Builders of light gantries, engravers and small milling attachments need a bearing support for the driven end of a ball screw, 12 to 15 mm in diameter. It must let the screw turn freely, carry its weight and hold it against thrust both ways, without play. It bolts to a flat bed. Whatever holds it on the screw comes with it. The builder fits it with ordinary tools and never greases it. Dust and oil mist surround it, at 5 to 60 °C.

| Subject | Target or limit |
|---|---|
| Volume | 5,000 a year, in batches of a few hundred |
| Works cost | under €30, complete |
| Thrust in service | 2,400 N either way, no axial play |
| Collision | 6,000 N either way; nothing but the bearings may suffer |
| Life | 8,000 h at a mean 1,500 rpm and 500 N thrust |
| Top speed | 2,500 rpm |
| Starting torque | 2.5 N cm at most |
| Screw axis | 25 mm above the bed, within 0.02; 35 mm from a locating edge on one side |
| Bed | two M8 tapped holes, 52 mm apart, astride the axis; screw heads sunk |
| Long screw end | 10 h5, 36 mm long, last 12 to 20 mm threaded M10 x 1; shoulder 12 mm or more across, 11.5 mm ahead of the hole line |
| Short screw end | 10 h5, 30 mm long, last 12 mm threaded M10 x 1; ground 14 mm shoulder, 6 mm ahead of the hole line |
| Room | 20 mm above the axis; 34 mm along it for the part that stands still |

**Design reasoning**

**What the screw does to its support**

1. **Three load cases.** Service is 2,400 N either way and must leave every joint closed. Collision is 6,000 N; I allow 6,600 N for the body and its hold on the bed. Life is 8,000 h × 60 × 1,500 = 720 million turns.

2. **The room rules out separate thrust bearings.** Two thrust bearings of 10 x 24 x 9 and a radial bearing 8 wide take 26 mm. Two 4 mm seals bring that to 34, which leaves nothing for end walls. Two deep-groove bearings of 10 x 26 x 8 would fit, but each should take only about 1 kN of thrust.

3. **A matched pair of 7000 angular contact bearings.** They are 10 x 26 x 8 with a 30° contact angle, carry thrust and radial load together, and come in a standard size, which serves the cost limit. Their axial rating is 6,600 N and their service limit 2,730 N. Counting 500 N of thrust and about 200 N of preload in full, life is (6,600/700)³ = 838 million turns. The next heavier series, 10 x 30 x 9, adds size for a rating nobody asks for.

**Preload set in our own shop**

4. **Face to face.** A back-to-back pair gets its preload when the inner rings are drawn together, so it would depend on the customer's tightening. Face to face, the preload comes from clamping the outer rings, which we do. This arrangement also forgives a slightly tilted screw better.

5. **The cover presses only the rings.** Its 2.7 mm spigot enters the seat by 2.0, so 0.7 mm stays open under the flange. If the pair is 0.5 narrow and seat and spigot are each 0.05 off, 0.1 mm is left.

6. **Four M3 x 12 screws, class 12.9.** At 2 N m each gives 2/(0.2 × 0.003) = 3.3 kN, together 13.3 kN. Stress is 3,333/5.03 = 663 MPa, too much for class 8.8. The screws sit on a 24 mm square. Placed straight above the axis at the same 17 mm radius, a 6 mm counterbore would reach 20 mm, the limit itself, with no wall outside it.

7. **Longer stretch.** The first 4 mm of each tapped hole are 3.4 mm wide. The screw therefore stretches over 6.8 mm instead of 2.8 and loses less force when the faces settle. About 5 mm of thread still engages.

8. **Rings shorten too.** Between the ball grooves the clamp shortens the outer rings by about 13,300 × 8/(133 × 210,000) = 0.004 mm. The customer's nut shortens the inner rings by about 4,650 × 8/(98 × 210,000) = 0.002 mm, which takes some preload away again. The pair is therefore ordered with both clamp forces stated.

**A block that stays square to the bed**

9. **Steel C45 from flat bar.** An aluminium housing would open a 26 mm seat by about 0.012 mm more than the bearing grows between 20 and 60 °C, nearly the seat's whole H6 tolerance. Iron castings need a pattern and still need machining on the working faces. At a few hundred a batch, sawn bar is the cheaper start.

10. **Stepped outline, 70 x 43 x 24 mm.** The raised centre is 36 wide and ends 18 above the axis. The shoulders are 35 high, with 9 mm holes counterbored 14 x 11, so that an M8 head lies 3 mm down. The holes sit in the middle of the depth, so the block resists tipping equally both ways.

11. **Friction must hold it.** Class 12.9 screws at 40 N m give 40/(0.2 × 0.008) = 25 kN each. With friction of 0.15 and full clamp the pair holds 7.5 kN. Tipping needs 6,600 × 25 = 165 N m; the screws resist with 50,000 × 11.7 mm = 585 N m.

**One unit for two screw ends**

12. **Two loose spacers, 14 x 5.5.** Seal lips need a hard, ground track, and the short end brings a ground one at 14 mm. I give the spacers that diameter. The long end takes one on each side of the bearings; the short end leaves out the front one. One seal size serves both.

13. **Locknut with a nose.** Spacers and bearings stack to 27 mm on the long end, and the 9 mm nut ends flush at 36. Its 16 mm nose enters the cover's 17 mm hole by 2.5, while the 17 mm square stays 0.5 outside. At 9.3 N m it clamps with 9.3/(0.2 × 0.010) = 4.65 kN, above service thrust.

14. **Locking without harming the thread.** A set screw alone would bruise the customer's thread. An M4 screw presses a brass pad instead. The hole runs through a corner of the square, where there is 5.5 mm of steel; under a flat there is 3.5, and pad and screw need 4.5.

15. **Springless lip seals, 14 x 22 x 4.** A garter spring would add drag. At 2,500 rpm the lip runs at 1.8 m/s.

**How each piece is made**

- Housing: milled in three set-ups; bearing seat and its shoulder ground in one holding, then base and locating side; blackened. A relief 26.4 x 1.3 gives the wheel run-out.
- Cover: sawn from 1 1/4 in bright flat bar, milled and drilled; spigot, pressing face and seal seat turned in one chucking; blackened.
- Spacers: turned from C45, hardened, ground.
- Locknut: turned from C45, flats and side hole cut, then pressing face and thread finished in one chucking; blackened.
- Pad: parted from brass rod.
- Bought: bearing pair, two seals, four cover screws, set screw.

**Order of assembly**

1. Press one seal into the housing, 1.5 mm below the front face, with a stepped mandrel. Press the other into the cover down to its web. Both lips face the bearings.
2. Slide in the greased bearings from the rear, thin sides of the outer rings together, pushing on the outer rings.
3. Fit the cover; tighten crosswise to 2 N m with thread locker.
4. Check torque, play and run-out.
5. Pack spacers, nut, pad and set screw loose. The customer fits them on the screw. A fitting note goes in the box; it also gives the nut's 9.3 N m, on which clamp and preload depend.

**Check against the brief**

- Service thrust, 2,400 N: met. Bearing limit 2,730 N, nut clamp 4.65 kN. Freedom from play: to be tested; above about 2.8 × 200 = 560 N one of the two bearings carries nothing.
- Collision, 6,000 N: to be tested. After low torque and settling I estimate that 8 kN of the cover's 13.3 stay, a narrow margin. I also estimate about 440 MPa at the counterbore corners, hence the cold-drawn bar. Thrust away from the cover exceeds the nut's clamp, so the front spacer may lift briefly. On a 12 mm shoulder, contact pressure can reach about 440 MPa; the buyer must confirm that the screw's steel yields above that. If oil under the base brings friction below 6,000/50,000 = 0.12, the block slips. Oiled steel can fall to 0.10, which holds only 5 kN, and blackening leaves the base oiled. The fitting note therefore has the builder wipe base and bed free of oil just before bolting, at some risk of rust, and tighten class 12.9 screws to 40 N m. Even at 0.15 it slips at 6,000 N once low torque and settling take a fifth of the screws' force. Before release the block needs a stop, such as a dowel pin in the bed, if the buyer allows it. The grip of the wiped joint belongs in the collision test.
- Life: fatigue life met by calculation, 838 against 720 million turns; the grease's life is to be tested.
- Speed, 2,500 rpm: to be tested for heat.
- Starting torque: to be tested.
- Axis and edge: nominally 25 and 35 mm; the 0.02 is to be tested on ground parts.
- Bed holes, sunk heads: met, 52 mm apart and 3 mm down.
- Long screw end: missed in part. The nut is always fully on thread, but the rear bearing ends 21.5 mm from the shoulder. Threads longer than 14.5 mm run under it; a 20 mm thread takes 5.5 of its 8 mm. Moving the pair forward to clear it would leave the front seal no track, so release waits for the buyer's answer: can this thread stop at 14.5 mm, since the nut needs only the last 9? The model printed below still lacks this thread limit.
- Short screw end: met; the thread starts 18 mm from the shoulder, the bearings end at 16, and the nut overhangs by 0.5 mm. Whether the shoulder is hard enough for the lip must be asked.
- Room: met, 18 mm above the axis and 30 along it.
- Ordinary tools: a 17 mm spanner and 2 and 6 mm hex keys fit. The torques also need a torque wrench, open-ended for the nut; the buyer must say whether builders have one.
- Dust, oil mist, 5 to 60 °C, no greasing: to be tested. Black oxide needs its oil film.
- Volume: bar stock and ordinary machines suit the batches; 5,000 a year isn't shown until the hours per piece are worked out.
- Cost: not costed; release needs quotes for the matched bearings and the machining. Bar stock and one unit for both ends serve it.

I accept three more trade-offs. The front seal has no step, so its depth depends on the mandrel. The cover has only 0.9 mm of wall beside its counterbores, and 0.6 at the chamfered edge. A worn unit is replaced whole.

design.py (build123d, millimetres) builds the pieces and their assembly, and ends with product, the parts list, where each made piece names the folder of its shop programs. Its other words: bodies: what moves as one, the first standing still; joins: how the copies of a body hold; joints: a tree, each at 0 in the pose drawn; followers: pushed along until they touch; order: each copy with the way it comes from, and how far; show: about six seconds of the product at work; stands: false if it is held, hung or bolted down; mounted: what a wall, door or bench holds; comes_out: pulls right out; beside: lies by the product; pushed: stays until it is moved on; part_of: the larger machine; yearly: how many are made in a year; spec: the ratings, loads, sizes and flows of such a product.

FILE: design.py
"""Fixed-side ball screw support unit, square block, for a 10 mm journal.

It stands as sold: the bore is empty, and the spacers and the locknut, which go
onto the customer's ball screw, lie loose behind it.
"""
from math import radians, tan

from build123d import *


EDGE = 0.3  # chamfer on machined edges

# Housing
WIDTH, DEPTH, HEIGHT = 70, 24, 43
SHOULDER_H, CENTRE_W = 35, 36
CORNER = 0.5
AXIS_H = 25
MOUNT_PITCH = 52
MOUNT_D, MOUNT_CBORE_D = 9, 14  # for ISO 4762 M8
MOUNT_CBORE_DEPTH = 11
WALL = 6  # front face to the bearings
RELIEF_D, RELIEF_W = 26.4, 1.3  # run-out for the wheel between ground seat and ground shoulder

# Angular contact bearing 7000 (ISO 15); its seat is 26 H6, the journal 10 h5
BORE, BEARING_W = 10, 8
BEARING_D = 26
INNER_RING_D, OUTER_BACK_D, OUTER_FRONT_D = 15, 21, 22.5
BALL_D, BALLS, GROOVE_R = 4.76, 9, 2.4
CAGE_T, CAGE_W = 1.2, 6.8
BALL_CIRCLE_R = (BORE + BEARING_D) / 4

# Springless lip seal; its seats are 22 H8, and each lip runs on a spacer
SEAL_D, LIP_D = 22, 14
SEAL_W = 4
SEAL_TIGHT = 0.25  # its rubber rim is so much larger than the seat (ISO 6194: 0.15 to 0.3)
SEAL_RECESS = 1.5  # set by a stepped mandrel that stops on the front face
HEEL_D, LIP_AT = 15.4, 2.8
BAND_D, BAND_W, BAND_DEPTH = 19.4, 0.8, 0.2  # sunk ring in its outer face
SEAL_T, LIP_T = 1.1, 0.8
LEAD_IN, LEAD_ANGLE = 1.2, 30
LEAD_FLARE = LEAD_IN * tan(radians(LEAD_ANGLE))

# Cover, of 1 1/4 in bright flat bar, and its ISO 4762 M3 screws: class 12.9, thread-locked, 2 N m.
# They clamp the outer rings with 13.3 kN, of which about 8 stay after low torque and settling.
COVER_W, COVER_CORNER_D, COVER_OUT = 31.75, 43, 6
COVER_GAP = 0.7  # under the flange: the spigot still clamps a pair that is 0.5 narrow (ISO 492)
SPIGOT_D = BEARING_D - 0.04
COVER_HOLE_D = 17  # the web round it stops the seal and stiffens the flange
SCREW_D, SCREW_PITCH, SCREW_L, SCREW_SQUARE = 3, 0.5, 12, 24
HEAD_D, HEAD_H, HEAD_KEY = 5.5, 3, 2.5
SCREW_HOLE_D, SCREW_CBORE_D, SCREW_CBORE_DEPTH = 3.4, 6, 3.2
TAP_DEPTH, TAP_DRILL_DEPTH = 11, 13
STRETCH_DEPTH = 4  # the tapped holes begin at clearance size, so that the screws have length to stretch
SEAT_DEPTH = DEPTH - WALL
PAIR_END = WALL + 2 * BEARING_W
SPIGOT_L = DEPTH + COVER_GAP - PAIR_END
COVER_T = DEPTH + COVER_OUT - PAIR_END
COVER_LEAD_IN = EDGE / tan(radians(LEAD_ANGLE))
COVER_SEAT_DEPTH = WALL - SEAL_RECESS  # the rear seal lies as far from its bearing as the front one

# Spacers, one on each side of the inner rings. On the standard screw end 10 (36 long, its last 12 to 20 threaded)
# the locknut then lies from 27 to 36. A 30 long end with a ground 14 mm shoulder takes the rear spacer only.
SPACER_L = 5.5
SPACER_BORE = BORE + 0.03  # slides on the h5 journal
SPACER_LEAD = 0.8

# Locknut, ISO 261 M10 x 1, with its brass pad and ISO 4026 M4 set screw
NUT_D, NUT_FLATS, NUT_T, NUT_PITCH = 21, 17, 9, 1
NOSE_D, NOSE_L = 16, 3  # it reaches into the cover and presses the spacer; the square stays outside
NUT_CHAMFER = 0.5
SET_D, SET_PITCH, SET_L, SET_KEY = 4, 0.7, 3, 2  # slackened, it still lies under the spanner's flats
SET_MOUTH_D = 4.4
PAD_D, PAD_L = 3.1, 1.5  # it slides through the M4 core and can't turn over in it
SQUARE_T = NUT_T - NOSE_L
SET_AT = SQUARE_T / 2
NUT_AT, SPACERS_AT = (18, 48, 0), [(-26, 48, 0), (-10, 48, 0)]

FROM_CORNER = (Align.MIN, Align.MIN)
UPRIGHT = (Align.CENTER, Align.MIN)


def housing_outline():
    with BuildSketch() as outline:
        Rectangle(WIDTH, SHOULDER_H, align=UPRIGHT)
        chamfer(outline.vertices(), CORNER)
        Rectangle(CENTRE_W, HEIGHT, align=UPRIGHT)
        chamfer(outline.vertices().group_by(Axis.Y)[-1], CORNER)
    return outline.sketch


def make_housing():
    front = Plane((0, 0, AXIS_H), x_dir=(1, 0, 0), z_dir=(0, 1, 0))
    rear = front.offset(DEPTH)
    with BuildPart() as housing:
        with BuildSketch(Plane.XZ):
            add(housing_outline())
        extrude(amount=-DEPTH)
        chamfer(housing.faces().filter_by(Axis.Y).edges(), EDGE)
        with Locations((0, DEPTH / 2, SHOULDER_H)), GridLocations(MOUNT_PITCH, 0, 2, 1):
            CounterBoreHole(MOUNT_D / 2, MOUNT_CBORE_D / 2, MOUNT_CBORE_DEPTH)
        with Locations(rear):  # seal seat and bearing seat
            CounterBoreHole(SEAL_D / 2, BEARING_D / 2, SEAT_DEPTH)
        rims = housing.edges().filter_by(GeomType.CIRCLE)
        chamfer(rims.group_by(Axis.Z)[-1] + rims.group_by(Axis.Y)[-1], EDGE)
        with BuildSketch(front.offset(WALL)):
            Circle(RELIEF_D / 2)
        extrude(amount=RELIEF_W, mode=Mode.SUBTRACT)
        with Locations(front.offset(LEAD_IN / 2)):
            Cone(SEAL_D / 2 + LEAD_FLARE, SEAL_D / 2, LEAD_IN, mode=Mode.SUBTRACT)
        with Locations(rear), GridLocations(SCREW_SQUARE, SCREW_SQUARE, 2, 2):
            CounterBoreHole((SCREW_D - SCREW_PITCH) / 2, SCREW_D / 2, TAP_DEPTH, TAP_DRILL_DEPTH)
            Hole(SCREW_HOLE_D / 2, STRETCH_DEPTH)
    return housing.part


def make_cover():
    """The face that presses the outer ring lies on z = 0."""
    with BuildPart() as cover:
        with BuildSketch(Plane.XY.offset(SPIGOT_L)):
            Rectangle(COVER_W, COVER_W)
            Circle(COVER_CORNER_D / 2, mode=Mode.INTERSECT)
        extrude(amount=COVER_T - SPIGOT_L)
        with BuildSketch():
            Circle(SPIGOT_D / 2)
        extrude(amount=SPIGOT_L)
        Hole(COVER_HOLE_D / 2)
        levels = cover.edges().group_by(Axis.Z)
        chamfer(levels[0] + levels[-1], EDGE)
        with Locations(-Plane.XY):  # seal seat
            Hole(SEAL_D / 2, COVER_SEAT_DEPTH)
        with Locations((0, 0, COVER_LEAD_IN / 2)):
            Cone(SEAL_D / 2 + EDGE, SEAL_D / 2, COVER_LEAD_IN, mode=Mode.SUBTRACT)
        with Locations((0, 0, COVER_T)), GridLocations(SCREW_SQUARE, SCREW_SQUARE, 2, 2):
            CounterBoreHole(SCREW_HOLE_D / 2, SCREW_CBORE_D / 2, SCREW_CBORE_DEPTH)
    return cover.part


def make_spacer():
    with BuildPart() as spacer:
        with BuildSketch(Plane.XZ):
            Polygon((0, 0), (LIP_D / 2 - EDGE, 0), (LIP_D / 2, SPACER_LEAD), (LIP_D / 2, SPACER_L - SPACER_LEAD),
                    (LIP_D / 2 - EDGE, SPACER_L), (0, SPACER_L), align=None)
        revolve(axis=Axis.Z)
        Hole(SPACER_BORE / 2)
        chamfer(spacer.edges().filter_by(GeomType.CIRCLE).group_by(SortBy.RADIUS)[0], EDGE)
    return spacer.part


def make_locknut():
    """The pressing face is on top; the set screw enters at the corner on +x."""
    with BuildPart() as nut:
        with BuildSketch():
            Circle(NUT_D / 2)
        extrude(amount=SQUARE_T)
        chamfer(nut.edges().filter_by(GeomType.CIRCLE), NUT_CHAMFER)
        with BuildSketch():
            Rectangle(NUT_FLATS, NUT_FLATS, rotation=45)
        extrude(amount=SQUARE_T, mode=Mode.INTERSECT)
        with BuildSketch(Plane.XY.offset(SQUARE_T)):
            Circle(NOSE_D / 2)
        extrude(amount=NOSE_L)
        chamfer(nut.edges().group_by(Axis.Z)[-1], EDGE)
        Hole(BORE / 2)
        chamfer(nut.edges().filter_by(GeomType.CIRCLE).group_by(SortBy.RADIUS)[0], EDGE)
        with Locations(Plane.YZ.offset(NUT_D / 2)), Locations((0, SET_AT)):
            CounterSinkHole(SET_D / 2, SET_MOUTH_D / 2, NUT_D / 2, 90)
    return nut.part


def make_pad():
    with BuildPart() as pad:
        with BuildSketch():
            Circle(PAD_D / 2)
        extrude(amount=PAD_L)
    return pad.part


def make_outer_ring():
    """Its thick back, which takes the thrust, lies on z = 0."""
    with BuildPart() as ring:
        with BuildSketch(Plane.XZ) as section:
            Rectangle(BEARING_D / 2, BEARING_W, align=FROM_CORNER)
            chamfer(section.vertices().group_by(Axis.X)[-1], EDGE)
            Rectangle(OUTER_BACK_D / 2, BEARING_W, align=FROM_CORNER, mode=Mode.SUBTRACT)
            with Locations((0, BEARING_W / 2)):
                Rectangle(OUTER_FRONT_D / 2, BEARING_W, align=FROM_CORNER, mode=Mode.SUBTRACT)
            with Locations((BALL_CIRCLE_R, BEARING_W / 2)):
                Circle(GROOVE_R, mode=Mode.SUBTRACT)
        revolve(axis=Axis.Z)
    return ring.part


def make_inner_ring():
    """The turning part of the bearing: ring, cage and balls as one"""
    with BuildPart() as ring:
        with BuildSketch(Plane.XZ) as section:
            with Locations((BORE / 2, 0)):
                Rectangle((INNER_RING_D - BORE) / 2, BEARING_W, align=FROM_CORNER)
            chamfer(section.vertices().group_by(Axis.X)[0], EDGE)
            with Locations((BALL_CIRCLE_R, BEARING_W / 2)):
                Rectangle(CAGE_T, CAGE_W)
        revolve(axis=Axis.Z)
        with Locations((0, 0, BEARING_W / 2)), PolarLocations(BALL_CIRCLE_R, BALLS, start_angle=90):
            Sphere(BALL_D / 2)
    return ring.part


def make_seal():
    """The air side lies on z = 0; the open side faces the grease."""
    rim, heel, lip = (SEAL_D + SEAL_TIGHT) / 2, HEEL_D / 2, LIP_D / 2
    with BuildPart() as seal:
        with BuildSketch(Plane.XZ) as section:
            Polygon((heel, 0), (rim, 0), (rim, SEAL_W), (rim - SEAL_T, SEAL_W), (rim - SEAL_T, SEAL_T),
                    (heel + LIP_T, SEAL_T), (lip + LIP_T, LIP_AT + LIP_T), (lip, LIP_AT), align=None)
            chamfer(section.vertices().group_by(Axis.X)[-1], EDGE)
            with Locations((BAND_D / 2, 0)):
                Rectangle(BAND_W, BAND_DEPTH, align=UPRIGHT, mode=Mode.SUBTRACT)
        revolve(axis=Axis.Z)
    return seal.part


def make_cover_screw():
    with BuildPart() as screw:
        with BuildSketch():
            Circle(HEAD_D / 2)
        extrude(amount=HEAD_H)
        with BuildSketch():
            Circle(SCREW_D / 2)
        extrude(amount=-SCREW_L)
        levels = screw.edges().group_by(Axis.Z)
        chamfer(levels[0] + levels[-1], EDGE)
        with BuildSketch(Plane.XY.offset(HEAD_H)):
            RegularPolygon(HEAD_KEY / 2, 6, major_radius=False)
        extrude(amount=-HEAD_H / 2, mode=Mode.SUBTRACT)
    return screw.part


def make_set_screw():
    with BuildPart() as screw:
        with BuildSketch():
            Circle(SET_D / 2)
        extrude(amount=-SET_L)
        chamfer(screw.edges().group_by(Axis.Z)[0], SET_PITCH)
        chamfer(screw.edges().group_by(Axis.Z)[-1], EDGE)
        with BuildSketch():
            RegularPolygon(SET_KEY / 2, 6, major_radius=False)
        extrude(amount=-SET_L / 2, mode=Mode.SUBTRACT)
    return screw.part


def on_axis(y, way=1):
    """A place on the ball screw's axis, with z to the rear (1) or to the front (-1)."""
    return Location((0, y, AXIS_H), (-90 * way, 0, 0))


def in_nut(radius):
    """A place in the locknut's side hole, with z outward."""
    return Location(NUT_AT) * Location((radius, 0, SET_AT), (0, 90, 0))


if __name__ == "__main__":
    outer_ring, inner_ring, seal, screw = make_outer_ring(), make_inner_ring(), make_seal(), make_cover_screw()
    spacer = make_spacer()
    screw_seat = on_axis(DEPTH + COVER_OUT - SCREW_CBORE_DEPTH)
    assembly = Compound(children=[
        Location() * make_housing(),  # Housing-1
        on_axis(SEAL_RECESS) * seal,  # Seal-1
        on_axis(WALL) * outer_ring,  # Bearing outer ring-1
        on_axis(WALL) * inner_ring,  # Bearing inner ring-1
        on_axis(PAIR_END, -1) * outer_ring,  # Bearing outer ring-2
        on_axis(PAIR_END, -1) * inner_ring,  # Bearing inner ring-2
        on_axis(PAIR_END) * make_cover(),  # Cover-1
        on_axis(PAIR_END + COVER_SEAT_DEPTH, -1) * seal,  # Seal-2
        *[screw_seat * place * screw for place in GridLocations(SCREW_SQUARE, SCREW_SQUARE, 2, 2)],  # Cover screw
        *[place * spacer for place in Locations(*SPACERS_AT)],  # Spacer
        Location(NUT_AT) * make_locknut(),  # Locknut-1
        in_nut(BORE / 2) * make_pad(),  # Pad-1
        in_nut(BORE / 2 + PAD_L + SET_L) * make_set_screw(),  # Set screw-1
    ])

BEARING = {"bought": "angular contact bearing 7000, 10 x 26 x 8, 30 deg, P5, matched face to face, greased, "
                     "for clamping with 13.3 kN on the outer and 4.65 kN on the inner rings",
           "material": "bearing steel 100Cr6", "finish": "ground steel"}
THRUST = 6600  # N, dynamic axial rating; the limit in service is 2730
product = {
    "name": "Ball screw support unit, fixed side, 10 mm",
    "yearly": 5000,
    "part_of": "ball screw axis",
    "pieces": {
        "Housing": {"folder": "housing", "material": "steel C45", "finish": "blackened steel"},
        "Cover": {"folder": "cover", "material": "steel C45", "finish": "blackened steel"},
        "Spacer": {"folder": "spacer", "material": "steel C45", "finish": "ground steel"},
        "Locknut": {"folder": "locknut", "material": "steel C45", "finish": "blackened steel",
                    "threads": [{"male": False, "d": BORE, "pitch": NUT_PITCH, "from": [0, 0, 0], "to": [0, 0, NUT_T]},
                                {"male": False, "d": SET_D, "pitch": SET_PITCH,
                                 "from": [NUT_D / 2, 0, SET_AT], "to": [BORE / 2, 0, SET_AT]}]},
        "Pad": {"folder": "pad", "material": "brass C360", "finish": "brass"},
        "Bearing outer ring": {**BEARING, "grams": 9},
        "Bearing inner ring": {**BEARING, "grams": 10},
        "Seal": {"bought": "rotary shaft seal 14 x 22 x 4, springless, nbr", "material": "rubber NBR",
                 "finish": "black rubber", "grams": 2},
        "Cover screw": {"bought": "ISO4762 M3x12", "finish": "blackened steel"},
        "Set screw": {"bought": "ISO4026 M4x3", "finish": "blackened steel"},
    },
    "bodies": {"frame": ["Housing-1"], "front ring": ["Bearing inner ring-1"], "rear ring": ["Bearing inner ring-2"],
               "set screw": ["Set screw-1"], "pad": ["Pad-1"]},
    "joins": [["Seal-1", "Housing-1", "press"], ["Seal-2", "Cover-1", "press"]],
    "joints": [
        {"name": "front bearing", "type": "hinge", "on": "frame", "moves": "front ring",
         "at": [0, WALL, AXIS_H], "axis": [0, 1, 0]},
        {"name": "rear bearing", "type": "hinge", "on": "frame", "moves": "rear ring",
         "at": [0, PAIR_END, AXIS_H], "axis": [0, 1, 0]},
        {"name": "lock", "type": "screw", "on": "frame", "moves": "set screw", "at": in_nut(NUT_D / 2).position,
         "axis": [-1, 0, 0], "pitch": SET_PITCH, "range": [-6 * 360, 360], "comes_out": True},
        {"name": "grip", "type": "slide", "on": "frame", "moves": "pad", "at": in_nut(BORE / 2).position,
         "axis": [-1, 0, 0], "range": [(BORE - NUT_D) / 2, SET_PITCH], "comes_out": True},
    ],
    "followers": [{"joint": "grip", "between": ["Pad-1", "Set screw-1"], "pushed": True}],
    "order": [
        {"put": ["Housing-1"]},
        {"put": ["Seal-1"], "from": [0, -1, 0], "travel": 10},
        {"put": ["Bearing outer ring-1", "Bearing inner ring-1"], "from": [0, 1, 0], "travel": 25},
        {"put": ["Bearing outer ring-2", "Bearing inner ring-2"], "from": [0, 1, 0], "travel": 20},
        {"group": "cover", "steps": [{"put": ["Cover-1"]}, {"put": ["Seal-2"], "from": [0, -1, 0], "travel": 12}]},
        {"put": ["@cover"], "from": [0, 1, 0], "travel": 15},
        {"put": [f"Cover screw-{n}" for n in (1, 2, 3, 4)], "from": [0, 1, 0], "travel": 15},
        {"put": ["Spacer-1", "Spacer-2"], "from": [0, 0, 1], "travel": 20},
        {"group": "locknut", "steps": [{"put": ["Locknut-1"]},
                                       {"put": ["Pad-1"], "from": [1, 0, 0], "travel": 10},
                                       {"put": ["Set screw-1"], "from": [1, 0, 0], "travel": 10}]},
        {"put": ["@locknut"], "from": [0, 0, 1], "travel": 20},
    ],
    "show": [{"move": {"lock": 270}, "seconds": 1.5},
             {"move": {"front bearing": 1080, "rear bearing": 1080}, "seconds": 4.5, "steady": True}],
    "stands": False,
    "mounted": ["Housing-1"],  # by two M8 screws of the machine
    "beside": ["Spacer-1", "Spacer-2", "Locknut-1", "Pad-1", "Set screw-1"],
    "spec": {
        "size": [WIDTH, DEPTH + COVER_OUT, HEIGHT],  # without the loose pieces
        "grams": 500,
        "mates": [["Housing-1", "housing seat 7000"], ["Bearing inner ring-1", "bearing 7000"],
                  ["Housing-1", f"holes {MOUNT_PITCH}"], ["Locknut-1", "M10x1"]],
        "loads": [{"on": "Bearing inner ring-2", "newtons": THRUST, "way": [0, 1, 0]},
                  {"on": "Bearing inner ring-1", "newtons": THRUST, "way": [0, -1, 0]}],
    },
}
